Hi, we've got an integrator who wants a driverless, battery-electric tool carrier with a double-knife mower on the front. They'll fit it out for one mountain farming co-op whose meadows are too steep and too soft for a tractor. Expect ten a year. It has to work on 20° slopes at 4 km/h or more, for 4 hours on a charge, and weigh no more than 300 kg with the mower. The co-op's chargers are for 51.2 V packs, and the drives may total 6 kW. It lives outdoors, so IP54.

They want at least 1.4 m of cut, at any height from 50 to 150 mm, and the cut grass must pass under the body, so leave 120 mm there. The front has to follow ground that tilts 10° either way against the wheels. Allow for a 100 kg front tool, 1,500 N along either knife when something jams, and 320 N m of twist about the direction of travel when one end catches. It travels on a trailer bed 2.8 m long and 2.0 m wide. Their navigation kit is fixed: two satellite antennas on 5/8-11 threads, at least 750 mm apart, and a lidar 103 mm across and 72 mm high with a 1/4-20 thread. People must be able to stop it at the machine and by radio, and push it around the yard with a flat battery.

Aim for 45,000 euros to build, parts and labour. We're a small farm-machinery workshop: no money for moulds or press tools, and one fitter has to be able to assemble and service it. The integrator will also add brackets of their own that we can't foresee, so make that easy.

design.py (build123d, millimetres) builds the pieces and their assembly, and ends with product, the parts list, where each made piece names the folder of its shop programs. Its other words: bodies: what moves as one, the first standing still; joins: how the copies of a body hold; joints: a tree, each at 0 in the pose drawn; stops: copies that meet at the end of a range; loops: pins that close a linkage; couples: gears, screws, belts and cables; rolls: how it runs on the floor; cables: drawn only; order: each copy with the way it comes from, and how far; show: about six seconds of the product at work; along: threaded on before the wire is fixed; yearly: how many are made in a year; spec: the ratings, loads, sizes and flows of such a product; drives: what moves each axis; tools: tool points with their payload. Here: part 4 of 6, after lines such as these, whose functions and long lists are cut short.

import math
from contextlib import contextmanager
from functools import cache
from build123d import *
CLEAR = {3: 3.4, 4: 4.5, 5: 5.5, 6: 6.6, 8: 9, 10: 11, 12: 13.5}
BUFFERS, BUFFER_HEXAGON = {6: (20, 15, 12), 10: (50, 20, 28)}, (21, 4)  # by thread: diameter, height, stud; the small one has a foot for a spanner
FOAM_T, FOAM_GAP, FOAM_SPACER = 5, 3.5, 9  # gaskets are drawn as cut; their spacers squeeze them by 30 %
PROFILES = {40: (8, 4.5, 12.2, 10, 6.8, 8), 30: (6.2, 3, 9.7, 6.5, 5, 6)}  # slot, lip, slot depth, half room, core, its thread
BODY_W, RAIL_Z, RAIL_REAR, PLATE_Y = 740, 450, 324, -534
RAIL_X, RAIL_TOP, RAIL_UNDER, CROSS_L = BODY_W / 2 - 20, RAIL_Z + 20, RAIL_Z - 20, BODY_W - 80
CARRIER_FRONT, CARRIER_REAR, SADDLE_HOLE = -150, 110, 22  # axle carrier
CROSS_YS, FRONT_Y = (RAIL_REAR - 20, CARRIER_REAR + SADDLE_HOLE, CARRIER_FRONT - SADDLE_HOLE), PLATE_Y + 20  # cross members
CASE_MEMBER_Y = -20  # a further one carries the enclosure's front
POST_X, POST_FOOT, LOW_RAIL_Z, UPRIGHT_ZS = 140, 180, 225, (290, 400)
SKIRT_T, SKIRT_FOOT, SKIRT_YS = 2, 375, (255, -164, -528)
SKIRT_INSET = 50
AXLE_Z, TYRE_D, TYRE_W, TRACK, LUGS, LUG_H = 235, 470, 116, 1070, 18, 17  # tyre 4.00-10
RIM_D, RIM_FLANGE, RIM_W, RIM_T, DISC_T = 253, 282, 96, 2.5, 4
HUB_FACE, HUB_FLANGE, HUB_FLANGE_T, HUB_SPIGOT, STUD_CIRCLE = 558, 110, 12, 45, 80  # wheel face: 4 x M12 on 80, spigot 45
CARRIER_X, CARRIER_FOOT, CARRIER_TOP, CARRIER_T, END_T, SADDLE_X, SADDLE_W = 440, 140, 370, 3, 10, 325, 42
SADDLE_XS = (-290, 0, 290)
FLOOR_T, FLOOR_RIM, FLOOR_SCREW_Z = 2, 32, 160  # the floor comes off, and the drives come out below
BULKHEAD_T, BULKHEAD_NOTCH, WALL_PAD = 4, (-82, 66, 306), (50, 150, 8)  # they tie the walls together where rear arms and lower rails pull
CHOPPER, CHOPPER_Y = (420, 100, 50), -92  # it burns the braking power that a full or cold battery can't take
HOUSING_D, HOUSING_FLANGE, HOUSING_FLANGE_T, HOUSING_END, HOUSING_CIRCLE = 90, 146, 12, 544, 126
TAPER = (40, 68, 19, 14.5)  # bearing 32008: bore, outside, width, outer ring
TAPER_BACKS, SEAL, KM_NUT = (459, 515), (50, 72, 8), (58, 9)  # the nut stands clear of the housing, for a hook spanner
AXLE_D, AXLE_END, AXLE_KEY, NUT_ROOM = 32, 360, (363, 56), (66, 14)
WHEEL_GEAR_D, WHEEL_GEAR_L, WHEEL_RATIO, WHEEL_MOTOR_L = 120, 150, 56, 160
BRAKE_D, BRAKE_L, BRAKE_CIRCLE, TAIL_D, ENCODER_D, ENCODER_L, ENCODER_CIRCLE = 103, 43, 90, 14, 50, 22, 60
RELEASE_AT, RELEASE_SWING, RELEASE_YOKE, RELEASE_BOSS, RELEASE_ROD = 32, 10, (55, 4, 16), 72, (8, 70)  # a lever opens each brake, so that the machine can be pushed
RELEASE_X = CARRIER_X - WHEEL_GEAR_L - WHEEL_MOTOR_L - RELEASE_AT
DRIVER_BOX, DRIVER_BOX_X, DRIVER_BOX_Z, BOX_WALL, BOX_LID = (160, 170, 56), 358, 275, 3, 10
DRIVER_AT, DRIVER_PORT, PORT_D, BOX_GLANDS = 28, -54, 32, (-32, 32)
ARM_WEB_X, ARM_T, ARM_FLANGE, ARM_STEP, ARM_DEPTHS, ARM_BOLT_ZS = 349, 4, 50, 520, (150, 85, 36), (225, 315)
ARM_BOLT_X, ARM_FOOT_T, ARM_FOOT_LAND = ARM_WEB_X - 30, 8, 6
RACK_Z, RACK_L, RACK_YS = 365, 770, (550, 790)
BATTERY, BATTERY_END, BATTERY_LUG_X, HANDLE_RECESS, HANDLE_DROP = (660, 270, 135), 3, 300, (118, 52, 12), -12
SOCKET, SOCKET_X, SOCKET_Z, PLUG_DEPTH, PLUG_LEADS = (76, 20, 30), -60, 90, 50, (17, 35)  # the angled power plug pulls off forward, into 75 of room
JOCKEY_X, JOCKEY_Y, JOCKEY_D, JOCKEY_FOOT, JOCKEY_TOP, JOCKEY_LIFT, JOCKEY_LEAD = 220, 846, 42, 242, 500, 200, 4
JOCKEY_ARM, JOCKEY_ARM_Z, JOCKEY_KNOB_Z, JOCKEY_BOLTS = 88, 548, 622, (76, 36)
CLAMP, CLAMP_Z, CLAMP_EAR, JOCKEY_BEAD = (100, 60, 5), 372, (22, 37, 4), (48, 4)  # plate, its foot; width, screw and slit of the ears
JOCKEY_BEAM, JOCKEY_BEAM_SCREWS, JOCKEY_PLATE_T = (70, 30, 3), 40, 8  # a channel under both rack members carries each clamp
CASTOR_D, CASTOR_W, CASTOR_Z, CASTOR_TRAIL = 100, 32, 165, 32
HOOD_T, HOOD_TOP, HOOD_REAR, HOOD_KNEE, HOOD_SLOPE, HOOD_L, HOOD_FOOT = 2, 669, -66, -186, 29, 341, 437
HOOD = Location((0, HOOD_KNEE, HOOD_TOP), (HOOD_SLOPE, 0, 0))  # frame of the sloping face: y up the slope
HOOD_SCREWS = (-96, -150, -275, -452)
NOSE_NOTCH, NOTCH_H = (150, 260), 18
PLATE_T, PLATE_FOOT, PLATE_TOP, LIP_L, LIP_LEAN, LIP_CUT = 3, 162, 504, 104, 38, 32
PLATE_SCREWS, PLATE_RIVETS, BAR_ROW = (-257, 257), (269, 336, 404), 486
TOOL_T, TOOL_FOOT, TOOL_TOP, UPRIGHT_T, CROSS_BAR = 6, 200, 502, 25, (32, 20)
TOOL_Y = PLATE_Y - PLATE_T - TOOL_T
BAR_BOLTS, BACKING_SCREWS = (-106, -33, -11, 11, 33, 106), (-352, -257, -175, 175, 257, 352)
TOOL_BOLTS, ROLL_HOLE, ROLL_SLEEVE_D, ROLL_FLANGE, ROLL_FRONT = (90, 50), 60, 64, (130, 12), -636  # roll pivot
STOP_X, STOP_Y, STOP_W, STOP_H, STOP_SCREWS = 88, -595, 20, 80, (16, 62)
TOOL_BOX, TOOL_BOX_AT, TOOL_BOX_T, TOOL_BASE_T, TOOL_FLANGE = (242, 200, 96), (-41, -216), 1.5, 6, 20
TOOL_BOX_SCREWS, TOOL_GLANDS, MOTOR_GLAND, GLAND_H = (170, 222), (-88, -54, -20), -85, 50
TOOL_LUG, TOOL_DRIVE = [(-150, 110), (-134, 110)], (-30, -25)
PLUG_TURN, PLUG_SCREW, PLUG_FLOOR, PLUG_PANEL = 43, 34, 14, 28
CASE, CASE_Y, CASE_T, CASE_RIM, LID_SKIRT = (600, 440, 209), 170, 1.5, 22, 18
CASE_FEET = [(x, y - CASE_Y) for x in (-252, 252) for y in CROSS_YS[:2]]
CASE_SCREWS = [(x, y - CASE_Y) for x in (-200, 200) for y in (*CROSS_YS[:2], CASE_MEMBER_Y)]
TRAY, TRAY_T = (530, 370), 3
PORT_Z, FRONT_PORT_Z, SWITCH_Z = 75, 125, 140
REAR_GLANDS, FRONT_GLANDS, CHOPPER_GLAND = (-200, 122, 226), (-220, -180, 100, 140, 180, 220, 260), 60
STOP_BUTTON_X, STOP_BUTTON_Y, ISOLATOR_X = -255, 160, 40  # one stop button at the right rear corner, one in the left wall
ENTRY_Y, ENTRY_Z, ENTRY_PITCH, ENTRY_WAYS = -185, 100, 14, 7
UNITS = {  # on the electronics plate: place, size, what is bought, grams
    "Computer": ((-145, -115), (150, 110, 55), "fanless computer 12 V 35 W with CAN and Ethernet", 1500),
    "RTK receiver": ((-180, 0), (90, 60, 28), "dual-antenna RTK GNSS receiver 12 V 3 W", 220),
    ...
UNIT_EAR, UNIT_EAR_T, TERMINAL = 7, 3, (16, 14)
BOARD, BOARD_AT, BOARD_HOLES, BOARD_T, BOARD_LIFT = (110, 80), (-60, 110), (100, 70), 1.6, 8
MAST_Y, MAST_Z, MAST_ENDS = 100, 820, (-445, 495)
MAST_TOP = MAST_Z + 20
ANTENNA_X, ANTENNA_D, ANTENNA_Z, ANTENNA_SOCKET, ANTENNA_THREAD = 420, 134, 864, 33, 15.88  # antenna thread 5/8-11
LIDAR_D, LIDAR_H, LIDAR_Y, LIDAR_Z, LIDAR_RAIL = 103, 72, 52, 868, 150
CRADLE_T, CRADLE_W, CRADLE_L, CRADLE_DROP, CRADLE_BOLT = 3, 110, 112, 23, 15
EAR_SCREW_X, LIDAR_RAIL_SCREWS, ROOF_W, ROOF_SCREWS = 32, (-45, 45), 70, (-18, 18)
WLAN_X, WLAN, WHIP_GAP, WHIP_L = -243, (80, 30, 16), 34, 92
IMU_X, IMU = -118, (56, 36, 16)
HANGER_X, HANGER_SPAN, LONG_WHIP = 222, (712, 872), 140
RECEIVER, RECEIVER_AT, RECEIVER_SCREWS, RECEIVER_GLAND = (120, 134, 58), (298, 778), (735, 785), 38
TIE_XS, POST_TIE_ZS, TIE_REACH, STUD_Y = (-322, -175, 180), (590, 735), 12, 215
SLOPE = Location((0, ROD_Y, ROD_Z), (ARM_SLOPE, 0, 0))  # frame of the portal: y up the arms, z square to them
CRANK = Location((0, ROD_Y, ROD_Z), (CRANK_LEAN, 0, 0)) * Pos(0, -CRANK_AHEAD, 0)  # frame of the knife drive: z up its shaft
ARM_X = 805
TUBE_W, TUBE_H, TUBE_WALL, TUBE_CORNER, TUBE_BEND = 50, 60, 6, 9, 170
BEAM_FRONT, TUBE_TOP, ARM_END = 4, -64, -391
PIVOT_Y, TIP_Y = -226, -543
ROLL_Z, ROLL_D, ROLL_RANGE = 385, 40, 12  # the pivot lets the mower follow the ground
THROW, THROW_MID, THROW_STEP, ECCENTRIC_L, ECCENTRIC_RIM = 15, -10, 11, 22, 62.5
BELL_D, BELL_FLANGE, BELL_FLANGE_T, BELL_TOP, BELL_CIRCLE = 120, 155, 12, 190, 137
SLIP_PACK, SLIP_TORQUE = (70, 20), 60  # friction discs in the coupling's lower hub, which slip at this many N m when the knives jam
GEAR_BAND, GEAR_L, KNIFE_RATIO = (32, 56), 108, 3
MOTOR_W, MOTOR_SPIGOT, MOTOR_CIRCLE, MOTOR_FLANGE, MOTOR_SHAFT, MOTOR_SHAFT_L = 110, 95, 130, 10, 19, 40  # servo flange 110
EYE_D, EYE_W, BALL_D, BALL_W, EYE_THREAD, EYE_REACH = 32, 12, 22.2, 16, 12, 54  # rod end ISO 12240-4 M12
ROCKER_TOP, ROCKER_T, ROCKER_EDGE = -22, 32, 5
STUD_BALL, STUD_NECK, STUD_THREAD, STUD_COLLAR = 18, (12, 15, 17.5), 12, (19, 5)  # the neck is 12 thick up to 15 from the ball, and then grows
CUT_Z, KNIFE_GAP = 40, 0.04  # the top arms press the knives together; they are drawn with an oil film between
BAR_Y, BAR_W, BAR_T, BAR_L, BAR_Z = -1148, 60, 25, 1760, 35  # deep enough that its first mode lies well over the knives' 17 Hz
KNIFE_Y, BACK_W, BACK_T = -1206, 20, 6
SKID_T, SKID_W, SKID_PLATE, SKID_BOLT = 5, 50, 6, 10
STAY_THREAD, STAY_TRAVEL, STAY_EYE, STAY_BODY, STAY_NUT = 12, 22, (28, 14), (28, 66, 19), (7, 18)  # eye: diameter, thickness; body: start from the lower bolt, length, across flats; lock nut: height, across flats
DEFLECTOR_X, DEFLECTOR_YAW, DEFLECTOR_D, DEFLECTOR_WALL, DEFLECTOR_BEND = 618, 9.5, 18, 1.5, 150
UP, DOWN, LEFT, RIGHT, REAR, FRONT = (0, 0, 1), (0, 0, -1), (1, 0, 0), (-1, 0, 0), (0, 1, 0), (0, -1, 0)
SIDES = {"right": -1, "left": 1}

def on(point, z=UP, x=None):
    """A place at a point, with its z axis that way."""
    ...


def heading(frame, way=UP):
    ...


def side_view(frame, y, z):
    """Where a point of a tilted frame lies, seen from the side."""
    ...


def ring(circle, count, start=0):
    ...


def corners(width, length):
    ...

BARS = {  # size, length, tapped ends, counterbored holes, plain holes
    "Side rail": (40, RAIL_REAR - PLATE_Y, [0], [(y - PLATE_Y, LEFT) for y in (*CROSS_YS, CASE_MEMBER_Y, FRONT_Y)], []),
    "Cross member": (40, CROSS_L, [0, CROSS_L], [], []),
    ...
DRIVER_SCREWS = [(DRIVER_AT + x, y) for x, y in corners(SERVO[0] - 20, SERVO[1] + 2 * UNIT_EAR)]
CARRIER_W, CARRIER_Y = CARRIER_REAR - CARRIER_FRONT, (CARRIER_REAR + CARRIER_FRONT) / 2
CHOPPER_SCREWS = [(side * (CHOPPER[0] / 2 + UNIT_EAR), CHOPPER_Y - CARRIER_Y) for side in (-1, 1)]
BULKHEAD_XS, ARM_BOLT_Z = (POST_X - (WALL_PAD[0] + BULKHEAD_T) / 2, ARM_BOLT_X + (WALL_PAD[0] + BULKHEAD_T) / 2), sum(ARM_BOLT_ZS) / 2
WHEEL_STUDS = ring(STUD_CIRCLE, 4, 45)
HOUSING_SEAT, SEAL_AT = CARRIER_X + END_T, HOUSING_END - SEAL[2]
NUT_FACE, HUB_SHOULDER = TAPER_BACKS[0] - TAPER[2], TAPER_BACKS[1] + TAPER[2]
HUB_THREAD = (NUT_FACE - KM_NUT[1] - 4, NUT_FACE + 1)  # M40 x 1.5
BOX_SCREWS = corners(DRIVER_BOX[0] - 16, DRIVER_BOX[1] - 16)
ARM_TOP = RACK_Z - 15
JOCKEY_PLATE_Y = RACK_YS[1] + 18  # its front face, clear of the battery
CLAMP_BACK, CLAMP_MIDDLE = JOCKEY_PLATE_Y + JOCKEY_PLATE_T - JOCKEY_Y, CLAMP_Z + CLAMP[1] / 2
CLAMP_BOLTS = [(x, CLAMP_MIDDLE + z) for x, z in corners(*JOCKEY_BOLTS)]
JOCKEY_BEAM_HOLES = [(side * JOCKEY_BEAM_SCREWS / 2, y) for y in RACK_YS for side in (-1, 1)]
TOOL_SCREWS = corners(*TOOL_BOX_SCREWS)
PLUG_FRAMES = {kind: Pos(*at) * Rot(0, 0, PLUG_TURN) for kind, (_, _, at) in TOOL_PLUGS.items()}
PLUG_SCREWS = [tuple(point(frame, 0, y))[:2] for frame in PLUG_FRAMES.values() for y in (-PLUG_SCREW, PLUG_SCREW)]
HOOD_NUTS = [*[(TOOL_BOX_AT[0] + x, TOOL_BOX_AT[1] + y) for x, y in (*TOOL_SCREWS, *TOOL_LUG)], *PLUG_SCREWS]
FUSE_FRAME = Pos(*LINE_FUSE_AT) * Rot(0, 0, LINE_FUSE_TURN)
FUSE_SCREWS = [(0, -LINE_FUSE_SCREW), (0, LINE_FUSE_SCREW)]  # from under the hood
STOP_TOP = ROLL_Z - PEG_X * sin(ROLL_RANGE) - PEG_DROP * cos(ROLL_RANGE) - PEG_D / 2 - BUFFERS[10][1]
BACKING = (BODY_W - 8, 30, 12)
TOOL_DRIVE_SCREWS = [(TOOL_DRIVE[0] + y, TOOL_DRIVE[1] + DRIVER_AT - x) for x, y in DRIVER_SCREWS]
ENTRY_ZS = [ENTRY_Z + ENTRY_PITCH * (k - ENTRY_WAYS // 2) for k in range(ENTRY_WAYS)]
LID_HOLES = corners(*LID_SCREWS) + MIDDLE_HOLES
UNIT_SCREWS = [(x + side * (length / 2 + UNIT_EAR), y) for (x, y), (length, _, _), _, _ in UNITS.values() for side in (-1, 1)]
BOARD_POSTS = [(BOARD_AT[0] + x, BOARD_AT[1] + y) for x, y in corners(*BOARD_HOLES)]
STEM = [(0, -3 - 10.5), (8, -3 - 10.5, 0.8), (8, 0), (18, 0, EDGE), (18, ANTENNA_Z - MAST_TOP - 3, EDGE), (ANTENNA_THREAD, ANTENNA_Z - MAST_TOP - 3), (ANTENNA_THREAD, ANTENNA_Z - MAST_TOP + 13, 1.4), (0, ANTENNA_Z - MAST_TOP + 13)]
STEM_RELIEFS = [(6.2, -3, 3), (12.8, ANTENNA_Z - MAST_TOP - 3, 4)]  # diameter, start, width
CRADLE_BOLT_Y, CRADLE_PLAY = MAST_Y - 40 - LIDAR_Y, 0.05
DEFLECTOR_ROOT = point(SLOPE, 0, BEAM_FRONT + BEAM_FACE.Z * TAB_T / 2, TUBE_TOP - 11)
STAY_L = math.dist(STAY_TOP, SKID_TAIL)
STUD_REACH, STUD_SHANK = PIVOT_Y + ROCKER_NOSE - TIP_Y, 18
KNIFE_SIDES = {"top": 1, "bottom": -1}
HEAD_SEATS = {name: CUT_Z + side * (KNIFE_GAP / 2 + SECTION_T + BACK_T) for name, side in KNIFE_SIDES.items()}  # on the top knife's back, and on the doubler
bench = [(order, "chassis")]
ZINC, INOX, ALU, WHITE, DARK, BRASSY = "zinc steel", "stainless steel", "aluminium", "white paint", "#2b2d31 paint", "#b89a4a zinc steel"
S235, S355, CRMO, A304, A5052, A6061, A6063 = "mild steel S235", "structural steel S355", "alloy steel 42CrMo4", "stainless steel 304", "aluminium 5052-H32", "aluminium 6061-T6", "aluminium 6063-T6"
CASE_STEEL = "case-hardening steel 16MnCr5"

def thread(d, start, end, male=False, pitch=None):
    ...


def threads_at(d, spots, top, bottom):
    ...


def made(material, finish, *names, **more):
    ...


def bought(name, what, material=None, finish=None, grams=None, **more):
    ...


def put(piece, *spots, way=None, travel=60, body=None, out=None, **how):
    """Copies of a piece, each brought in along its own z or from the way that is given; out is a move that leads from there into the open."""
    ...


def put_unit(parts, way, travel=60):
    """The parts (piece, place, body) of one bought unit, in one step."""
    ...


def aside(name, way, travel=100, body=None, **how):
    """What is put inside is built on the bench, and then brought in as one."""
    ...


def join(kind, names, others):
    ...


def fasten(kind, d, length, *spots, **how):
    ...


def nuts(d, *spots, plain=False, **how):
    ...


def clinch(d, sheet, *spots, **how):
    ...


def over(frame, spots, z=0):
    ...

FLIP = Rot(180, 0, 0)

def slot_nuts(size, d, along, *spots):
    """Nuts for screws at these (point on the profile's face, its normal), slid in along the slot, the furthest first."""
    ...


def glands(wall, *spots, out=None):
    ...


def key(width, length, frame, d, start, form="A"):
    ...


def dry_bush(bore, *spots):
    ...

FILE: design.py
made(A6063, ALU, *BARS)
made(S235, DARK, "Carrier front", "Carrier rear", "Carrier floor", "Carrier end", "Carrier top", "Bulkhead", "Wall pad", "Stop bracket")
made(S355, WHITE, "Left rear arm", "Right rear arm", "Arm foot", "Jockey beam", "Jockey plate")
made("steel DC01", WHITE, "Enclosure", "Enclosure right side", "Enclosure left side", "Enclosure lid")
made(A5052, WHITE, "Tool box", "Tool box side")
made(A5052, ALU, "Hood", "Front skirt", "Rear skirt", "Tool box base", "Electronics plate", "Antenna plate", "Lidar ear", "Lidar cradle", "Lidar roof")
made(A304, INOX, "Front plate", "Tool plate", "Deflector", "Corner guard")
made(A6061, ALU, "Upright", "Cross bar", "Backing bar", "Bell", "Seal spacer")
made(A6061, ALU, "Antenna stem", threads=[thread(8, (0, 0, -3), (0, 0, STEM[0][1]), True), thread(ANTENNA_THREAD, (0, 0, STEM_RELIEFS[1][1] + 4), (0, 0, STEM[-1][1]), True, 2.309)])
made(S355, ZINC, "Hub housing", "Roll washer", "Crank housing", "Flywheel", "Ball spacer", "Rod insert")
made(S355, DARK, "Roll sleeve", "Roll pin", "Pivot sleeve")
made(CRMO, "steel", "Crank shaft", "Eccentric", "Pivot pin")
made(CASE_STEEL, "steel", "Guide pin")
made(CRMO, "steel", "Hub shaft", threads=threads_at(12, WHEEL_STUDS, HUB_FACE, HUB_FACE - HUB_FLANGE_T) + [thread(TAPER[0], (0, 0, HUB_THREAD[0]), (0, 0, HUB_THREAD[1]), True, 1.5)])
made(S355, BRASSY, "Big end", "Crank cap")
made(S235, DARK, "Portal tube", "Head cheek", "Head seat", "Foot pad", "Foot gusset", "Foot cover", "Deflector tab", "Skid rail", "Skid lug", "Skid web", "Crank shelf", "Guide holder", "Plate lug", "Plate ear")
made(S355, DARK, "Head plate", "Stop peg", "Skid sole", "Bar back", "Bar shoe", "Bottom arm")
made("steel C45", DARK, "Top knife back", "Bottom knife back")
made(CRMO, "blackened steel", "Top knife head", "Bottom knife head", "Knife doubler", "Knife section", "Serrated section")  # the heads are greased every shift
made(S235, ZINC, "Push rod", "Left deflector strut", "Right deflector strut")
made("aluminium 7075-T6", ALU, "Rocker")
made("spring steel", "blackened steel", "Top arm")
made("phosphor bronze", "bronze", "Tip bush")
made(CASE_STEEL, "blackened steel", "Carrier stud", set=True)
made("foam", "black rubber", "Lid gasket", "Tool box gasket")  # closed-cell EPDM
made("FR4", "green", "Controller board")

WHEEL_GEAR, KNIFE_GEAR = f"planetary gearbox {WHEEL_RATIO}:1, size 120, 300 N m, hollow keyed output, IP54", f"planetary gearbox {KNIFE_RATIO}:1, size 90, 60 N m, IP54"
WHEEL_MOTOR, KNIFE_MOTOR = "brushless servo motor 48 V 2 kW, 3000 rpm, 6.4 N m, flange 110, rear shaft, IP65", "brushless servo motor 48 V 2 kW, 3000 rpm, 6.4 N m, flange 110, with encoder, IP65"
BRAKE, ENCODER, WHEEL = "spring-applied holding brake size 08, 12 N m, 24 V 25 W, bore 14, with lockable hand release, sealed to IP54", "magnetic motor encoder 5 V, 4096 steps, bore 14, IP65", "wheel with lugged pneumatic tyre 4.00-10, 4 holes on 80"
JOCKEY, PACK = "jockey wheel with self-locking lead screw jack Tr16 x 4 and swivel castor, lift 200, 150 kg, with its clamp", "LiFePO4 battery pack 51.2 V 100 Ah, 150 A, IP65, with protection board, thermistors and CAN"
COUPLING, ROD_END = f"jaw coupling size 24/28 with friction torque limiter set to {SLIP_TORQUE} N m, keyed bores 20", "rod end ISO 12240-4, M12 male, bore 12, PTFE lined"
RECEIVER_NAME, LIDAR_NAME, BOX_NAME = "radio remote receiver 24 V with two-channel stop output", "16-line lidar 12 V 8 W, 103 x 72, Ethernet", "die-cast aluminium box 160 x 170 x 66, IP66, with lid, drilled to order"
BLACK, STEEL = "black paint", "steel"
bought("Wheel gear case", WHEEL_GEAR, STEEL, BLACK, 5200, threads=threads_at(8, ring(HOUSING_CIRCLE, 6), 0, 17) + threads_at(8, ring(MOTOR_CIRCLE, 4, 45), WHEEL_GEAR_L, WHEEL_GEAR_L - 18))
bought("Wheel gear output", WHEEL_GEAR, STEEL, STEEL, 3000)
bought("Wheel gear pinion", WHEEL_GEAR, STEEL, STEEL, 200)
bought("Wheel motor stator", WHEEL_MOTOR, "aluminium, iron and copper", BLACK, 4900, threads=threads_at(5, ring(BRAKE_CIRCLE, 3), WHEEL_MOTOR_L, WHEEL_MOTOR_L - 12))
bought("Wheel motor rotor", WHEEL_MOTOR, STEEL, STEEL, 2300)
bought("Brake magnet", BRAKE, STEEL, ZINC, 1500, threads=threads_at(3, ring(ENCODER_CIRCLE, 2, 90), BRAKE_L, BRAKE_L - 8))
bought("Brake disc", BRAKE, STEEL, "blackened steel", 150)
bought("Release yoke", BRAKE, STEEL, ZINC, 110, threads=[thread(RELEASE_ROD[0], (0, RELEASE_BOSS, 0), (0, RELEASE_BOSS - 14, 0))])
bought("Release lever", "gear lever handle M8 x 80 with ball knob 25", STEEL, "blackened steel", 42, threads=[thread(RELEASE_ROD[0], (0, 0, 0), (0, 0, -12), True)])
bought("Brake chopper", "brake chopper 48 V, switching at 59 V, with resistor 2.2 ohm 1 kW and thermal switch, IP65", ALU, ALU, 3200)
bought("Encoder case", ENCODER, "PA6-GF30", "black plastic", 45)
bought("Encoder ring", ENCODER, STEEL, STEEL, 55)
bought("Taper cup", "taper roller bearing 32008, 40 x 68 x 19", "bearing steel 100Cr6", "ground steel", 89)
bought("Taper cone", "taper roller bearing 32008, 40 x 68 x 19", "bearing steel 100Cr6", "ground steel", 181)
bought("Shaft seal", "rotary shaft seal 50 x 72 x 8, type AS, nbr", "rubber NBR", "black rubber", 25)
bought("Slotted nut", "self-locking slotted nut KM8, M40 x 1.5", STEEL, STEEL, 85, threads=[thread(TAPER[0], (0, 0, 0), (0, 0, KM_NUT[1]), pitch=1.5)])
bought("Rim", WHEEL, STEEL, WHITE, 3300)
bought("Tyre", WHEEL, "rubber NR", "#26221f rubber", 5200)
bought("Driver box", BOX_NAME, "aluminium A380", "#8d9196 paint", 620, threads=threads_at(4, BOX_SCREWS, DRIVER_BOX[2], DRIVER_BOX[2] - 14))
bought("Driver lid", BOX_NAME, "aluminium A380", "#8d9196 paint", 330)
bought("Servo drive", "servo drive 48 V, 60 A, 120 A peak, CAN, safe torque off, brake output", ALU, "black anodised aluminium", 600)
bought("Battery", PACK, "steel case with cells", "#3c4047 paint", 47800)
bought("Battery plug", "angled two-pole battery plug 150 A, IP67, with latch", "PC", "grey plastic", 180)
for part, finish, grams in (("tube", ZINC, 600), ("crank", ZINC, 600), ("leg", ZINC, 620), ("fork", ZINC, 230)):
    bought(f"Jockey {part}", JOCKEY, STEEL, finish, grams)
bought("Jockey knob", JOCKEY, "PA6", "black plastic", 30)
bought("Jockey clamp", JOCKEY, STEEL, ZINC, 620, threads=[thread(10, (-CLAMP_EAR[2] / 2, CLAMP_EAR[1], CLAMP_MIDDLE), (-CLAMP_EAR[0] / 2, CLAMP_EAR[1], CLAMP_MIDDLE))])
bought("Clamping lever", "adjustable clamping lever M10 x 25, lever 78 mm, zinc", "zinc", BLACK, 130, threads=[thread(10, (0, 0, 0), (0, 0, -25), True)])
bought("Jockey wheel", JOCKEY, "PA6 with a rubber tread", "black plastic", 220)
bought("Cable gland", "nylon gland M20 x 1.5 for cables of 6 to 13 mm, IP68", "PA6", "light grey plastic", 9, threads=[thread(20, (0, 0, 0), (0, 0, -9), True, 1.5)])  # its seal, with one hole or two, is left out
bought("Gland nut", "gland lock nut M20 x 1.5, nylon", "PA6", "light grey plastic", 2, threads=[thread(20, (0, 0, 0), (0, 0, 5), pitch=1.5)])
bought("Grommet", "rubber grommet for an 8 mm hole, 8 x 5, 1.5 mm panel", "rubber", "black rubber", 0.5, flexible=True)
bought("Port grommet", "rubber membrane grommet, hole 32, bore 29, wall 6", "rubber EPDM", "black rubber")  # its skin, which the cables pierce, is left out
bought("Sealing washer", "NYLON M5")
bought("Bonded seal", "bonded seal M6, 6.7 x 11 x 1, nitrile", ZINC, ZINC, 0.35)
bought("Edge trim", "rubber edge trim for 2 mm sheet, with a steel clip core", "rubber EPDM", "black rubber")
bought("Standoff", f"STANDOFF M3x{BOARD_LIFT + 2}")
bought("Corner bracket", "die-cast corner bracket 40 x 40 for slot 8", "aluminium A380", ALU, 28)
for size in PROFILES:
    bought(f"End cap {size}", f"profile end cap {size} x {size}", "PA6", "black plastic")
bought("Tray buffer", "rubber buffer mount 20 x 15 M6 with hexagon foot, stud and tapped hole", "steel and rubber", "black rubber", 24, threads=[thread(6, (0, 0, 0), (0, 0, -12), True), thread(6, (0, 0, 15), (0, 0, 8))])
bought("Roll buffer", "rubber stop buffer 50 x 20 with M10 stud, 5 kN", "steel and rubber", "black rubber", 95, threads=[thread(10, (0, 0, 0), (0, 0, -BUFFERS[10][2]), True)])
for name, (_, _, what, grams) in UNITS.items():
    bought(name, what, "cased unit", "#3a3d42 paint", grams)
SWITCH_THREAD, BLOCK_THREAD = [thread(22, (0, 0, 0), (0, 0, -13), True, 1.5)], [thread(22, (0, 0, 0), (0, 0, 13), pitch=1.5)]
bought("Stop button", "emergency stop button 22 mm, 40 mm head, twist release", "PA6", "red plastic", 30, threads=SWITCH_THREAD)
bought("Stop contacts", "contact block 2 NC for the emergency stop button", "PA6", "grey plastic", 30, threads=BLOCK_THREAD)
bought("Isolator", "battery isolator switch handle, 22 mm", "PA6", "red plastic", 40, threads=SWITCH_THREAD)
bought("Isolator contacts", "battery isolator switch body 80 V 275 A", "PA6", "black plastic", 190, threads=BLOCK_THREAD)
for half in ("plug", "socket"):
    bought(f"Power {half}", f"two-pole connector 100 A 150 V, IP67, with gland: {half}", "PC", "white plastic", 130)
    bought(f"Signal {half}", f"six-pole rectangular connector 10 A, IP65, with gland: {half}", "PC", "#b4b7c0 plastic", 110)
bought("Line fuse", "two-pole inline fuse holder with 70 A fuse, 80 V, IP67", "PA6", "#23262b plastic", 120, threads=threads_at(5, FUSE_SCREWS, 0, 9))
bought("Antenna", "GNSS dome antenna, 5 V, thread 5/8-11", "ASA", "white plastic", 380, threads=[thread(ANTENNA_THREAD, (0, 0, 0), (0, 0, 18), pitch=2.309)])
bought("Lidar", LIDAR_NAME, ALU, ALU, 740, threads=[thread(6.35, (0, 0, 0), (0, 0, 8), pitch=1.27)])
bought("Lidar window", LIDAR_NAME, "PC", "black plastic", 90)
bought("Lidar screw", "socket cap screw 1/4-20 x 3/8", STEEL, INOX, threads=[thread(6.35, (0, 0, 0), (0, 0, -9.5), True, 1.27)])
bought("WLAN aerial", "twin whip WLAN aerial on a base", ALU, ALU, 120)
bought("Inertial sensor", "inertial sensor 12 V 1 W, IP67", ALU, BLACK, 70)
bought("Long whip", "LTE whip aerial with M6 stud", STEEL, "#44474b paint", 50, threads=[thread(6, (0, 0, 0), (0, 0, -14), True)])
bought("Radio receiver", RECEIVER_NAME, "PA6", "#f5b800 plastic", 520)
bought("Receiver whip", RECEIVER_NAME, "TPU", "black plastic", 15)
bought("Cable tie", "cable tie 4.8 x 200", "PA6", "white plastic", flexible=True)
bought("Knife gear case", KNIFE_GEAR, ALU, BLACK, 1700, threads=threads_at(8, ring(MOTOR_CIRCLE, 4, 45), GEAR_L, GEAR_L - 18))
bought("Knife gear ring", KNIFE_GEAR, STEEL, "#d8c08a zinc steel", 550)
bought("Knife gear output", KNIFE_GEAR, STEEL, STEEL, 900)
bought("Knife gear pinion", KNIFE_GEAR, STEEL, STEEL, 200)
bought("Knife motor stator", KNIFE_MOTOR, "aluminium, iron and copper", BLACK, 3900)
bought("Knife motor rotor", KNIFE_MOTOR, STEEL, STEEL, 1500)
bought("Coupling hub", COUPLING, ALU, ALU, 190)
bought("Slip hub", COUPLING, STEEL, "blackened steel", 750)
bought("Coupling spider", COUPLING, "TPU", "red plastic", 22)
bought("Rod end eye", ROD_END, STEEL, "blackened steel", 65, threads=[thread(EYE_THREAD, (-21, 0, 0), (-EYE_REACH, 0, 0), True)])
bought("Rod end ball", ROD_END, "bearing steel 100Cr6", "ground steel", 25)
bought("Ball stud", f"hardened ball stud, ball {STUD_BALL}, M{STUD_THREAD}", STEEL, ZINC, 68, threads=[thread(STUD_THREAD, (0, 0, 0), (0, 0, -STUD_SHANK), True)])
bought("Knife rivet", "round-head rivet DIN 660 5 x 12", "mild steel", "blackened steel", set=True)
bought("Tail rivet", "round-head rivet DIN 660 5 x 25", "mild steel", "blackened steel", set=True)
bought("Grease nipple", "grease nipple M6, DIN 71412 A, straight", ZINC, ZINC, 3.1, threads=[thread(6, (0, 0, 0), (0, 0, -5.5), True)])
bought("Needle bearing", "drawn cup needle bearing HK1214-RS, 12 x 18 x 14, sealed at one end, greased", "bearing steel 100Cr6", "ground steel", 11)
bought("Thrust washer", "composite thrust washer 12 x 24 x 1.5", "steel with bronze and PTFE lining", "bronze")
bought("Skid stay", f"turnbuckle M{STAY_THREAD}, right and left thread, with lock nut and flat eyes {STAY_EYE[1]} thick, bore {CLEAR[SKID_BOLT]}, {round(STAY_L)} to {round(STAY_L) + STAY_TRAVEL} between bolts, to order", STEEL, ZINC, 350)
bought("Shim ring", "shim ring 12 x 18 x 1, steel, DIN 988", "spring steel", STEEL)
bought("Bore circlip 78", "bore circlip DIN 472 78 x 2.5, groove 81 x 2.65", "spring steel", "blackened steel", flexible=True)

AXLES = {name: on((0, 0, AXLE_Z), (side, 0, 0), UP) for name, side in SIDES.items()}
GEARBOXES = {name: axle * Pos(0, 0, CARRIER_X) * FLIP for name, axle in AXLES.items()}
RELEASES = {name: Pos(side * RELEASE_X, 0, AXLE_Z) for name, side in SIDES.items()}
DRIVER_BOXES = {name: on((side * DRIVER_BOX_X, CARRIER_FRONT, DRIVER_BOX_Z), FRONT, (side, 0, 0)) for name, side in SIDES.items()}
CASE_AT = Pos(0, CASE_Y, RAIL_TOP)
TRAY_AT = CASE_AT * Pos(0, 0, CASE_T + BUFFERS[6][1] + TRAY_T)
TOOL_BOX_FRAME = HOOD * Pos(*TOOL_BOX_AT, TOOL_BASE_T)
FACING = on((0, 0, 0), FRONT, LEFT)  # x stays, y is up, z points forward
SIDE_ON = on((0, 0, 0), LEFT, REAR)  # x is the machine's y, y is up, z points left
KNIFE_MOTOR_AT = CRANK * Pos(0, 0, BELL_TOP + GEAR_L)
CORE_SEAT = {size: size / 2 - PROFILES[size][2] for size in PROFILES}  # from a profile's middle to the floor of its slot


def build_axle():
    faces = {"front": (CARRIER_FRONT, FRONT), "rear": (CARRIER_REAR, REAR)}
    pad_spots = {"front": (POST_X, LOW_RAIL_Z), "rear": (ARM_BOLT_X, ARM_BOLT_Z)}
    top_at, walls, pads, backing = Pos(0, CARRIER_Y, CARRIER_TOP - CARRIER_T), [], [], CARRIER_T + WALL_PAD[2]
    top = put("Carrier top", top_at)
    clinch(5, top, *[spot * FLIP for spot in over(top_at, CHOPPER_SCREWS)])
    for name, (y, out) in faces.items():
        with aside(f"carrier {name}", out):
            inside, (x, z) = on((0, y - CARRIER_T * out[1], 0), out, (-out[1], 0, 0)), pad_spots[name]
            walls += put(f"Carrier {name}", inside)
            pads += put("Wall pad", *[spot * FLIP for spot in over(inside, [(-side * out[1] * x, z) for side in SIDES.values()])])
            join("weld", walls[-1:], pads[-2:])
            clinch(5, walls[-1:], *[spot * FLIP for spot in over(inside, [(x, FLOOR_SCREW_Z) for x in SADDLE_XS])])
            if name == "front":
                clinch(4, walls[-1:], *[spot * FLIP for box in DRIVER_BOXES.values() for spot in over(box, DRIVER_SCREWS, -CARRIER_T)])
    bulkheads = put("Bulkhead", *[Pos(side * x, 0) * SIDE_ON for x in BULKHEAD_XS for side in SIDES.values()], way=DOWN, travel=250)
    ends = [put("Carrier end", Pos(side * (CARRIER_X + END_T / 2), 0, AXLE_Z) * SIDE_ON, way=(side, 0, 0))[0] for side in SIDES.values()]
    join("weld", top, walls)  # MAG
    join("weld", bulkheads + ends, top + walls)
    for pad, bulkhead in zip(pads, bulkheads):
        join("weld", [pad], [bulkhead])
    put("Brake chopper", Pos(0, CHOPPER_Y, CARRIER_TOP))
    fasten("Cap screw", 5, 10, *over(top_at, CHOPPER_SCREWS, CARRIER_T + UNIT_EAR_T))
    put("Lower rail", *[on((x, CARRIER_FRONT, LOW_RAIL_Z), FRONT, LEFT) for x in (-POST_X, POST_X)])
    fasten("Cap screw", 8, 30, *[on((x, CARRIER_FRONT + backing, LOW_RAIL_Z), REAR) for x in (-POST_X, POST_X)])
    for name, side in SIDES.items():
        with aside(f"{name} rear arm", REAR):
            foot = put("Arm foot", on((side * ARM_BOLT_X, CARRIER_REAR, ARM_BOLT_Z), REAR, RIGHT))
            join("weld", foot, put(f"{name.title()} rear arm", Pos(side * ARM_WEB_X, 0, ARM_TOP) * on((0, 0, 0), RIGHT, REAR), way=REAR))
        fasten("Hex bolt", 10, 35, *[on((side * ARM_BOLT_X, CARRIER_REAR + ARM_FOOT_T, z), REAR) for z in ARM_BOLT_ZS])
        nuts(10, *[on((side * ARM_BOLT_X, CARRIER_REAR - backing, z), FRONT) for z in ARM_BOLT_ZS])
    for name, side in SIDES.items():
        axle, gear, wheel, rotor, out = AXLES[name], GEARBOXES[name], f"{name} wheel", f"{name} rotor", (side, 0, 0)
        motor, inward = gear * Pos(0, 0, WHEEL_GEAR_L), (-side, 0, 0)
        brake = motor * Pos(0, 0, WHEEL_MOTOR_L)
        encoder = brake * Pos(0, 0, BRAKE_L)
        with aside(f"{name} drive", DOWN, path=[[-side * 8, 0, 0], [0, 0, -250]]):
            put_unit([("Wheel gear case", gear), ("Wheel gear output", gear, wheel), ("Wheel gear pinion", motor, rotor)], inward)
            _, shaft = put_unit([("Wheel motor stator", motor), ("Wheel motor rotor", motor, rotor)], inward)
            fasten("Cap screw", 8, 25, *over(motor, ring(MOTOR_CIRCLE, 4, 45), MOTOR_FLANGE))
            put_unit([("Brake magnet", brake), ("Brake disc", brake, rotor), ("Release yoke", RELEASES[name], f"{name} release")], inward, 80)
            fasten("Cap screw", 5, 50, *over(brake, ring(BRAKE_CIRCLE, 3), BRAKE_L))
            join("press", put_unit([("Encoder case", encoder), ("Encoder ring", encoder, rotor)], inward)[1:], [shaft])
            fasten("Cap screw", 3, 8, *over(encoder, ring(ENCODER_CIRCLE, 2, 90), 3))
        put("Release lever", RELEASES[name] * on((0, RELEASE_BOSS, 0), REAR), body=f"{name} release")
        with aside(f"{name} hub", out, 120):
            housing = put("Hub housing", axle)
            outer = put_unit([("Taper cup", axle * Pos(0, 0, TAPER_BACKS[1])), ("Taper cone", axle * Pos(0, 0, TAPER_BACKS[1]), wheel)], out)
            seal = put("Shaft seal", axle * Pos(0, 0, HOUSING_END) * FLIP, way=out)
            shaft = put("Hub shaft", axle, travel=200, body=wheel)
            inner = put_unit([("Taper cup", axle * Pos(0, 0, TAPER_BACKS[0]) * FLIP), ("Taper cone", axle * Pos(0, 0, TAPER_BACKS[0]) * FLIP, wheel)], inward, 120)
            join("press", housing, [outer[0], inner[0], *seal])
            join("press", shaft, [outer[1], inner[1]])
            put("Slotted nut", axle * Pos(0, 0, NUT_FACE) * FLIP, travel=90, body=wheel)
            with moving(wheel):
                join("press", key(10, AXLE_KEY[1], axle, AXLE_D, AXLE_KEY[0]), shaft)
        fasten("Cap screw", 8, 35, *over(axle, ring(HOUSING_CIRCLE, 6), HOUSING_SEAT + HOUSING_FLANGE_T), travel=150)
    put("Carrier floor", Pos(0, CARRIER_Y, CARRIER_FOOT), way=DOWN)
    fasten("Button screw", 5, 8, *[on((x, y + FLOOR_T * out[1], FLOOR_SCREW_Z), out) for y, out in faces.values() for x in SADDLE_XS])


@contextmanager
def moving(body):
    """What is put inside belongs to this body."""
    bench.append((bench[-1][0], body))
    yield
    bench.pop()


SKIRTS = {"Rear skirt": SKIRT_YS[:2], "Front skirt": SKIRT_YS[1:]}
SKIRT_SCREWS = [y for rear, front in SKIRTS.values() for y in (rear - SKIRT_INSET, front + SKIRT_INSET)]


def build_frame():
    with aside("frame", UP, 300):
        put("Side rail", on((-RAIL_X, PLATE_Y, RAIL_Z), REAR, RIGHT), way=RIGHT)
        for y in (*CROSS_YS, CASE_MEMBER_Y):
            put("Cross member", on((-CROSS_L / 2, y, RAIL_Z), LEFT, UP))
            slot_nuts(40, 6, LEFT, *[((x, y, RAIL_TOP), UP) for x, row in CASE_FEET + CASE_SCREWS if row + CASE_Y == y])
            slot_nuts(40, 8, LEFT, *[((x, y, RAIL_UNDER), DOWN) for x in SADDLE_XS if y in CROSS_YS[1:]])
        put("Front member", on((-CROSS_L / 2, FRONT_Y, RAIL_Z), LEFT, UP))
        slot_nuts(40, 6, LEFT, *[((x, PLATE_Y, RAIL_Z), FRONT) for x in PLATE_SCREWS])
        put("Side rail", on((RAIL_X, PLATE_Y, RAIL_Z), REAR, LEFT), way=LEFT)
        for side in SIDES.values():
            slot_nuts(40, 6, REAR, *[((side * BODY_W / 2, y, RAIL_Z), (side, 0, 0)) for y in HOOD_SCREWS], *[((side * RAIL_X, y, RAIL_UNDER), DOWN) for y in SKIRT_SCREWS],
                      *[((side * RAIL_X, y, RAIL_TOP), UP) for y in (MAST_Y - 44, MAST_Y + 44, STUD_Y)[:2 + (side < 0)]])
            fasten("Cap screw", 8, 45, *[on((side * (RAIL_X + CORE_SEAT[40]), y, RAIL_Z), (side, 0, 0)) for y in (*CROSS_YS, CASE_MEMBER_Y, FRONT_Y)])
        put("Front post", *[Pos(x, FRONT_Y, POST_FOOT) for x in (-POST_X, POST_X)], way=DOWN)
        fasten("Cap screw", 8, 45, *[Pos(x, FRONT_Y, RAIL_Z + CORE_SEAT[40]) for x in (-POST_X, POST_X)])
        for piece, (rear, front) in SKIRTS.items():
            put(piece, *[Pos(side * BODY_W / 2, (rear + front) / 2, RAIL_UNDER) * Rot(0, 0, 90 - 90 * side) for side in SIDES.values()], way=DOWN)
        fasten("Button screw", 6, 12, *[on((side * RAIL_X, y, RAIL_UNDER - SKIRT_T), DOWN) for side in SIDES.values() for y in SKIRT_SCREWS])
    fasten("Hex bolt", 8, 14, *[on((x, y, RAIL_UNDER - CARRIER_T), DOWN) for x in SADDLE_XS for y in CROSS_YS[1:]], travel=300)
    fasten("Cap screw", 8, 45, *[on((x, FRONT_Y - CORE_SEAT[40], LOW_RAIL_Z), FRONT) for x in (-POST_X, POST_X)])


def build_driver_boxes():
    for box in DRIVER_BOXES.values():
        put("Driver box", box)
        join("snap", put("Port grommet", box * Pos(DRIVER_PORT, 0, BOX_WALL)), ["Carrier front-1"])
        glands(BOX_WALL, *[box * on((-DRIVER_BOX[0] / 2, y, DRIVER_BOX[2] / 2), RIGHT) for y in BOX_GLANDS])
        put("Servo drive", box * Pos(DRIVER_AT, 0, BOX_WALL))
        fasten("Cap screw", 4, 12, *over(box, DRIVER_SCREWS, BOX_WALL + UNIT_EAR_T))
        put("Driver lid", box * Pos(0, 0, DRIVER_BOX[2]))
        fasten("Cap screw", 4, 16, *over(box, BOX_SCREWS, DRIVER_BOX[2] + BOX_LID - 4))


JOCKEYS = {name: Pos(side * JOCKEY_X, JOCKEY_Y) for name, side in SIDES.items()}
BATTERY_AT = Pos(0, sum(RACK_YS) / 2, RACK_Z + 15)
BATTERY_PLUG_AT = BATTERY_AT * Pos(SOCKET_X, -BATTERY[1] / 2 - SOCKET[1], SOCKET_Z)

def build_rear():
    faces = [(RACK_YS[0], FRONT), (RACK_YS[1], REAR)]
    with aside("rack", UP):
        put("Rack member", on((-RACK_L / 2, RACK_YS[0], RACK_Z), LEFT, FRONT))
        put("Rack side", *[on((side * (RACK_L / 2 - 15), RACK_YS[0] + 15, RACK_Z), REAR, LEFT) for side in SIDES.values()])
        put("Rack member", on((-RACK_L / 2, RACK_YS[1], RACK_Z), LEFT, REAR), way=REAR)
        for y, out in faces:
            under = [side * x for side in SIDES.values() for x in (ARM_BOLT_X, JOCKEY_X - JOCKEY_BEAM_SCREWS / 2, JOCKEY_X + JOCKEY_BEAM_SCREWS / 2)]
            slot_nuts(30, 6, LEFT, *[((x, y + 15 * out[1], RACK_Z), out) for x in (-BATTERY_LUG_X, BATTERY_LUG_X)], *[((x, y, ARM_TOP), DOWN) for x in under])
            fasten("Cap screw", 6, 35, *[on((side * (RACK_L / 2 - 15), y + CORE_SEAT[30] * out[1], RACK_Z), out) for side in SIDES.values()])
        for k, (y, _) in enumerate(faces):
            join("press", put("End cap 30", *[on((side * RACK_L / 2, y, RACK_Z), (side, 0, 0), UP) for side in SIDES.values()]), [f"Rack member-{k + 1}"])
    fasten("Button screw", 6, 12, *[on((x, y, ARM_TOP - ARM_T), DOWN) for x in (-ARM_BOLT_X, ARM_BOLT_X) for y in RACK_YS])
    join("snap", put("Battery", BATTERY_AT), put("Battery plug", BATTERY_PLUG_AT, way=FRONT, travel=25))
    fasten("Button screw", 6, 12, *[on((x, y + 18 * out[1], RACK_Z), out) for y, out in faces for x in (-BATTERY_LUG_X, BATTERY_LUG_X)])
    for name, side in SIDES.items():
        at, crank = JOCKEYS[name], JOCKEYS[name] * Rot(0, 0, 90 + 90 * side)
        beam_at, clamp_at = Pos(side * JOCKEY_X, 0, ARM_TOP), at * Pos(0, CLAMP_EAR[1], CLAMP_MIDDLE)
        with aside(f"{name} jockey bracket", REAR):
            join("weld", put("Jockey beam", beam_at), put("Jockey plate", on((side * JOCKEY_X, JOCKEY_PLATE_Y, 0), REAR, RIGHT)))
        fasten("Button screw", 6, 12, *[spot * FLIP for spot in over(beam_at, JOCKEY_BEAM_HOLES, -JOCKEY_BEAM[2])])
        put_unit([("Jockey clamp", at), ("Jockey tube", at, f"{name} jockey tube"), ("Jockey crank", crank, f"{name} jockey crank"),
                  ("Jockey knob", crank * Pos(JOCKEY_ARM, 0, JOCKEY_KNOB_Z), f"{name} jockey crank"), ("Jockey leg", at, f"{name} jockey leg"), ("Jockey fork", at, f"{name} jockey fork"),
                  ("Jockey wheel", at * on((0, CASTOR_TRAIL, CASTOR_Z), LEFT), f"{name} jockey wheel")], REAR)
        fasten("Hex bolt", 8, 14, *[at * on((x, CLAMP_BACK + CLAMP[2], z), REAR) for x, z in CLAMP_BOLTS])
        put("Clamping lever", clamp_at * on((CLAMP_EAR[0] / 2, 0, 0), LEFT, DOWN), travel=30)


CASE_FRONT, CASE_REAR = CASE_Y - CASE[1] / 2, CASE_Y + CASE[1] / 2
STOP_BLOCK, ISOLATOR_BLOCK = (30, 38, 44), (56, 56, 48)
SWITCH_LEVEL = RAIL_TOP + SWITCH_Z
STOP_BUTTONS = [on((STOP_BUTTON_X, CASE_REAR, SWITCH_LEVEL), REAR, LEFT), on((CASE[0] / 2, CASE_Y + STOP_BUTTON_Y, SWITCH_LEVEL), LEFT, REAR)]


def build_enclosure():
    with aside("enclosure", UP):
        case = put("Enclosure", CASE_AT)
        walls = {side: put(f"Enclosure {name} side", CASE_AT * on((side * CASE[0] / 2, 0, 0), (-side, 0, 0), (0, -side, 0)), way=(side, 0, 0)) for name, side in SIDES.items()}
        join("weld", case, walls[-1] + walls[1])  # TIG, dressed flush
        for spot in over(CASE_AT, LID_HOLES, CASE[2] - CASE_T):
            x, y, _ = spot.position
            clinch(5, walls[math.copysign(1, x)] if x else case, spot * FLIP, path=[[0, 0, -10], [-x / 2, (CASE_Y - y) / 2, 0], [0, 0, 60]])
    put("Bonded seal", *over(CASE_AT, CASE_SCREWS, CASE_T), travel=250)
    fasten("Hex bolt", 6, 14, *over(CASE_AT, CASE_SCREWS, CASE_T + 1), travel=250)
    put("Tray buffer", *over(CASE_AT, CASE_FEET, CASE_T), travel=250)
    with aside("electronics", UP, 250):
        plate = put("Electronics plate", TRAY_AT * Pos(0, 0, -TRAY_T))
        join("press", put("Standoff", *over(TRAY_AT, BOARD_POSTS, -TRAY_T), way=DOWN), plate)
        clinch(4, plate, *[spot * FLIP for spot in over(TRAY_AT, UNIT_SCREWS, -TRAY_T)])
        put("Controller board", TRAY_AT * Pos(*BOARD_AT, BOARD_LIFT + 2 - TRAY_T))
        fasten("Cap screw", 3, 8, *over(TRAY_AT, BOARD_POSTS, BOARD_LIFT + 2 - TRAY_T + BOARD_T))
        for name, (spot, *_) in UNITS.items():
            put(name, TRAY_AT * Pos(*spot))
        fasten("Cap screw", 4, 8, *over(TRAY_AT, UNIT_SCREWS, UNIT_EAR_T))
    fasten("Cap screw", 6, 8, *over(TRAY_AT, CASE_FEET))
    glands(CASE_T, *[on((x, CASE_REAR, RAIL_TOP + PORT_Z), REAR) for x in REAR_GLANDS], *[on((x, CASE_FRONT, RAIL_TOP + FRONT_PORT_Z), FRONT) for x in (*FRONT_GLANDS, CHOPPER_GLAND)], out=(0, 0, 200))
    join("snap", put("Grommet", *[on((-CASE[0] / 2, CASE_Y + ENTRY_Y, RAIL_TOP + z), RIGHT) for z in ENTRY_ZS]), walls[-1])
    for head, block, spot in (*[("Stop button", "Stop contacts", spot) for spot in STOP_BUTTONS], ("Isolator", "Isolator contacts", on((ISOLATOR_X, CASE_REAR, SWITCH_LEVEL), REAR, LEFT))):
        put(head, spot, travel=20)
        put(block, spot * FLIP * Pos(0, 0, CASE_T), travel=30, out=(0, 0, 150))
    put("Lid gasket", CASE_AT * Pos(0, 0, CASE[2] + (FOAM_GAP - FOAM_T) / 2))
    put("Seal spacer", *over(CASE_AT, LID_HOLES, CASE[2]))
    lid = CASE[2] + FOAM_GAP + CASE_T
    put("Enclosure lid", CASE_AT * Pos(0, 0, lid) * FLIP, way=UP)
    put("Sealing washer", *over(CASE_AT, LID_HOLES, lid))
    fasten("Button screw", 5, 10, *over(CASE_AT, LID_HOLES, lid + 1))


LIDAR_AT = Pos(0, LIDAR_Y, LIDAR_Z)
HANGER_Y = MAST_Y - 35
RECEIVER_FRAME = Pos(RECEIVER_AT[0], HANGER_Y - 15, RECEIVER_AT[1]) * FACING


def build_mast():
    ears = [(x + side * (size[0] / 2 + UNIT_EAR), MAST_Y) for x, size in ((WLAN_X, WLAN), (IMU_X, IMU)) for side in (-1, 1)]
    with aside("mast", UP):
        beam = put("Mast beam", on((MAST_ENDS[0], MAST_Y, MAST_Z), LEFT, UP))
        slot_nuts(40, 8, LEFT, ((-ANTENNA_X, MAST_Y, MAST_TOP), UP))
        slot_nuts(40, 6, LEFT, *[((x, y, MAST_TOP), UP) for x, y in ears], *[((x, MAST_Y - 20, MAST_Z), FRONT) for x in (*LIDAR_RAIL_SCREWS, HANGER_X)])
        slot_nuts(40, 8, LEFT, ((ANTENNA_X, MAST_Y, MAST_TOP), UP))
        join("press", put("End cap 40", on((MAST_ENDS[0], MAST_Y, MAST_Z), RIGHT, UP), on((MAST_ENDS[1], MAST_Y, MAST_Z), LEFT, UP)), beam)
        posts = put("Mast post", *[Pos(side * RAIL_X, MAST_Y, RAIL_TOP) for side in SIDES.values()], way=DOWN)
        fasten("Cap screw", 8, 45, *[Pos(side * RAIL_X, MAST_Y, MAST_Z + CORE_SEAT[40]) for side in SIDES.values()])
        slot_nuts(40, 6, DOWN, *[((side * RAIL_X, MAST_Y + 20 * way, RAIL_TOP + 24), (0, way, 0)) for side in SIDES.values() for way in (-1, 1)])
        for x in (-ANTENNA_X, ANTENNA_X):
            put("Antenna plate", Pos(x, MAST_Y, MAST_TOP))
            put("Antenna stem", Pos(x, MAST_Y, MAST_TOP + 3))
            put("Antenna", Pos(x, MAST_Y, ANTENNA_Z))
        put("WLAN aerial", Pos(WLAN_X, MAST_Y, MAST_TOP))
        put("Inertial sensor", Pos(IMU_X, MAST_Y, MAST_TOP))
        fasten("Button screw", 6, 12, *over(Pos(), ears, MAST_TOP + UNIT_EAR_T))
        put("Lidar rail", on((-LIDAR_RAIL / 2, MAST_Y - 40, MAST_Z), LEFT, UP), way=FRONT)
        slot_nuts(40, 6, LEFT, *[((x, MAST_Y - 40, MAST_TOP), UP) for x in (-EAR_SCREW_X, EAR_SCREW_X)])
        fasten("Button screw", 6, 50, *[on((x, MAST_Y - 60, MAST_Z), FRONT) for x in LIDAR_RAIL_SCREWS])
        put("Lidar ear", *[Pos(side * CRADLE_W / 2, MAST_Y - 40, MAST_TOP) * Rot(0, 0, 90 - 90 * side) for side in SIDES.values()])
        fasten("Button screw", 6, 12, *[Pos(x, MAST_Y - 40, MAST_TOP + CRADLE_T) for x in (-EAR_SCREW_X, EAR_SCREW_X)])
        with aside("lidar", UP):
            sides = [on((side * (CRADLE_W / 2 - CRADLE_T - CRADLE_PLAY), CRADLE_BOLT_Y, -CRADLE_BOLT), (-side, 0, 0)) for side in SIDES.values()]
            clinch(5, put("Lidar cradle", LIDAR_AT), *[LIDAR_AT * spot for spot in (*sides, *[on((x, CRADLE_L / 2, -CRADLE_BOLT), FRONT) for x in ROOF_SCREWS])])
            put_unit([("Lidar", LIDAR_AT), ("Lidar window", LIDAR_AT)], UP)
            put("Lidar screw", LIDAR_AT * Pos(0, 0, -CRADLE_T) * FLIP)
            put("Lidar roof", LIDAR_AT, way=REAR, travel=130)
            fasten("Button screw", 5, 8, *[LIDAR_AT * on((x, CRADLE_L / 2 + 2 * CRADLE_T, -CRADLE_BOLT), REAR) for x in ROOF_SCREWS])
        fasten("Button screw", 5, 8, *[LIDAR_AT * on((side * (CRADLE_W / 2 + CRADLE_T), CRADLE_BOLT_Y, -CRADLE_BOLT), (side, 0, 0)) for side in SIDES.values()])
        put("Hanger", Pos(HANGER_X, HANGER_Y, HANGER_SPAN[0]), way=FRONT)
        slot_nuts(30, 6, DOWN, *[((HANGER_X, HANGER_Y - 15, z), FRONT) for z in RECEIVER_SCREWS])
        fasten("Button screw", 6, 40, on((HANGER_X, HANGER_Y - 15, MAST_Z), FRONT))
        put("Long whip", Pos(HANGER_X, HANGER_Y, HANGER_SPAN[1]))
        put_unit([("Radio receiver", RECEIVER_FRAME), ("Receiver whip", RECEIVER_FRAME * on((8, RECEIVER[1] / 2, 18), REAR))], FRONT)
        fasten("Button screw", 6, 12, *[on((HANGER_X, HANGER_Y - 19, z), FRONT) for z in RECEIVER_SCREWS])
        join("tie", put("Cable tie", *[on((x, MAST_Y, MAST_Z), LEFT, REAR) for x in TIE_XS], in_place="tied"), beam)
        join("tie", put("Cable tie", *[on((-RAIL_X, MAST_Y, z), UP, RIGHT) for z in POST_TIE_ZS], in_place="tied"), posts[:1])
    for side in SIDES.values():
        for way in (-1, 1):
            corner = on((side * RAIL_X, MAST_Y + 20 * way, RAIL_TOP), UP, (0, way, 0))
            put("Corner bracket", corner, travel=30)
            fasten("Button screw", 6, 14, corner * Pos(24, 0, 4), corner * on((4, 0, 24), LEFT))
    fasten("Stud", 6, 80, Pos(-RAIL_X, STUD_Y, RAIL_TOP + 69))
    nuts(6, Pos(-RAIL_X, STUD_Y, RAIL_TOP), plain=True, travel=80)


def build_front():
    tool, plate_face = Pos(0, TOOL_Y) * FACING, Pos(0, PLATE_Y - PLATE_T) * FACING
    put("Front plate", Pos(0, PLATE_Y) * FACING)
    fasten("Button screw", 8, 16, *over(plate_face, [(-RAIL_X, RAIL_Z), (RAIL_X, RAIL_Z)]))
    fasten("Button screw", 6, 12, *over(plate_face, [(x, RAIL_Z) for x in PLATE_SCREWS]))
    put("Backing bar", Pos(0, PLATE_Y + BACKING[2], BAR_ROW) * FACING, way=UP, travel=200)
    fasten("Hex bolt", 6, 16, *over(plate_face, [(x, BAR_ROW) for x in BACKING_SCREWS]))
    put("Tool plate", plate_face)
    put("Upright", *over(tool, [(-POST_X, 0), (POST_X, 0)]))
    fasten("Cap screw", 8, 50, *[on((x, FRONT_Y + CORE_SEAT[40], z), REAR) for x in (-POST_X, POST_X) for z in UPRIGHT_ZS], travel=120, out=(0, 0, 400))
    fasten("Hex bolt", 6, 45, *over(tool, [(-POST_X, BAR_ROW), (POST_X, BAR_ROW)], UPRIGHT_T))
    put("Cross bar", tool * Pos(0, BAR_ROW))
    fasten("Cap screw", 6, 40, *over(tool, [(x, BAR_ROW) for x in BAR_BOLTS], CROSS_BAR[1]))
    sleeve = tool * Pos(0, ROLL_Z)
    with aside("roll sleeve", FRONT):
        join("press", put("Roll sleeve", sleeve), dry_bush(ROLL_D, sleeve * FLIP, sleeve * Pos(0, 0, TOOL_Y - ROLL_FRONT)))
    fasten("Hex bolt", 12, 40, *over(sleeve, corners(*TOOL_BOLTS), ROLL_FLANGE[1]))
    nuts(12, *[spot * FLIP for spot in over(sleeve, corners(*TOOL_BOLTS), -TOOL_T - PLATE_T)])
    for x in (-STOP_X, STOP_X):
        put("Stop bracket", Pos(x, TOOL_Y, STOP_TOP) * SIDE_ON, way=FRONT)
        fasten("Hex bolt", 8, 25, *[on((x, PLATE_Y, STOP_TOP - z), REAR) for z in STOP_SCREWS])
        put("Roll buffer", Pos(x, STOP_Y, STOP_TOP), travel=32)


def build_hood():
    box = TOOL_BOX_FRAME
    with aside("hood", UP, 400):
        hood = put("Hood", Pos())
        clinch(5, hood, *[spot * FLIP for spot in over(HOOD, HOOD_NUTS, -HOOD_T)])
        join("clamp", put("Edge trim", Pos(sum(NOSE_NOTCH) / 2, side_view(HOOD, -HOOD_L, 0)[0] + HOOD_T / 2, RAIL_TOP + 1 + NOTCH_H), way=DOWN, travel=30), hood)
        put("Tool box base", box * Pos(0, 0, -TOOL_BASE_T))
        fasten("Cap screw", 5, 10, *over(box, TOOL_LUG))
        put("Servo drive", box * Pos(*TOOL_DRIVE) * Rot(0, 0, -90))
        fasten("Cap screw", 4, 8, *over(box, TOOL_DRIVE_SCREWS, UNIT_EAR_T))
        put("Tool box gasket", box * Pos(0, 0, (FOAM_GAP - FOAM_T) / 2))
        put("Seal spacer", *over(box, TOOL_SCREWS))
        with aside("tool box", heading(HOOD), 120):
            body = put("Tool box", box * Pos(0, 0, FOAM_GAP))
            join("weld", body, put("Tool box side", *[box * on((side * (TOOL_BOX[0] / 2 - TOOL_BOX_T), 0, FOAM_GAP), (side, 0, 0), (0, side, 0)) for side in SIDES.values()]))  # TIG, tight and dressed flush
            glands(TOOL_BOX_T, *[box * on((x, TOOL_BOX[1] / 2, GLAND_H), REAR) for x in TOOL_GLANDS], box * on((MOTOR_GLAND, -TOOL_BOX[1] / 2, GLAND_H), FRONT))
        fasten("Cap screw", 5, 16, *over(box, TOOL_SCREWS, FOAM_GAP + TOOL_BOX_T))
        for kind, frame in PLUG_FRAMES.items():
            put(f"{kind} socket", HOOD * frame * Rot(0, 0, 180))
            put(f"{kind} plug", HOOD * frame)
        fasten("Cap screw", 5, 20, *over(HOOD, PLUG_SCREWS, PLUG_FLOOR))
        put("Line fuse", HOOD * FUSE_FRAME)
        fasten("Button screw", 5, 10, *[spot * FLIP for spot in over(HOOD * FUSE_FRAME, FUSE_SCREWS, -HOOD_T)])
    fasten("Button screw", 6, 12, *[on((side * (BODY_W / 2 + HOOD_T), y, RAIL_Z), (side, 0, 0)) for side in SIDES.values() for y in HOOD_SCREWS])


def build_wheels():
    for name, side in SIDES.items():
        with moving(f"{name} wheel"):
            fasten("Stud", 12, 32, *over(AXLES[name], WHEEL_STUDS, HUB_FACE - HUB_FLANGE_T + 32))
            put_unit([("Rim", AXLES[name] * Pos(0, 0, TRACK / 2)), ("Tyre", on((side * TRACK / 2, 0, AXLE_Z), RIGHT, UP))], (side, 0, 0), 150)
            nuts(12, *over(AXLES[name], WHEEL_STUDS, HUB_FACE + DISC_T))


PIVOTS = {name: SLOPE * Pos(side * ARM_X, PIVOT_Y, ROCKER_TOP) for name, side in SIDES.items()}
BALLS = {name: SLOPE * Pos(side * ARM_X, 0, 0) for name, side in SIDES.items()}
THROWS = {name: CRANK * Pos(0, 0, THROW_MID) * Rot(90 + 90 * side, 0, 0) for name, side in SIDES.items()}  # the right rod is the upper one
KNIVES = {"top": Pos(0, KNIFE_Y, CUT_Z + KNIFE_GAP / 2), "bottom": Pos(0, KNIFE_Y, CUT_Z - KNIFE_GAP / 2) * Rot(0, 180, 0)}
HEADS = {name: Pos(-side * ARM_X, KNIFE_Y, HEAD_SEATS[name]) * FACING for name, side in KNIFE_SIDES.items()}
DEFLECTORS = {name: Pos(side * DEFLECTOR_X, DEFLECTOR_ROOT.Y) * Rot(0, 0, 180 + side * DEFLECTOR_YAW) for name, side in SIDES.items()}
SLOPE_SIDE = SLOPE * Pos(0, 0, TUBE_TOP - TUBE_H) * SIDE_ON
PAD_Z = BAR_Z + BAR_T
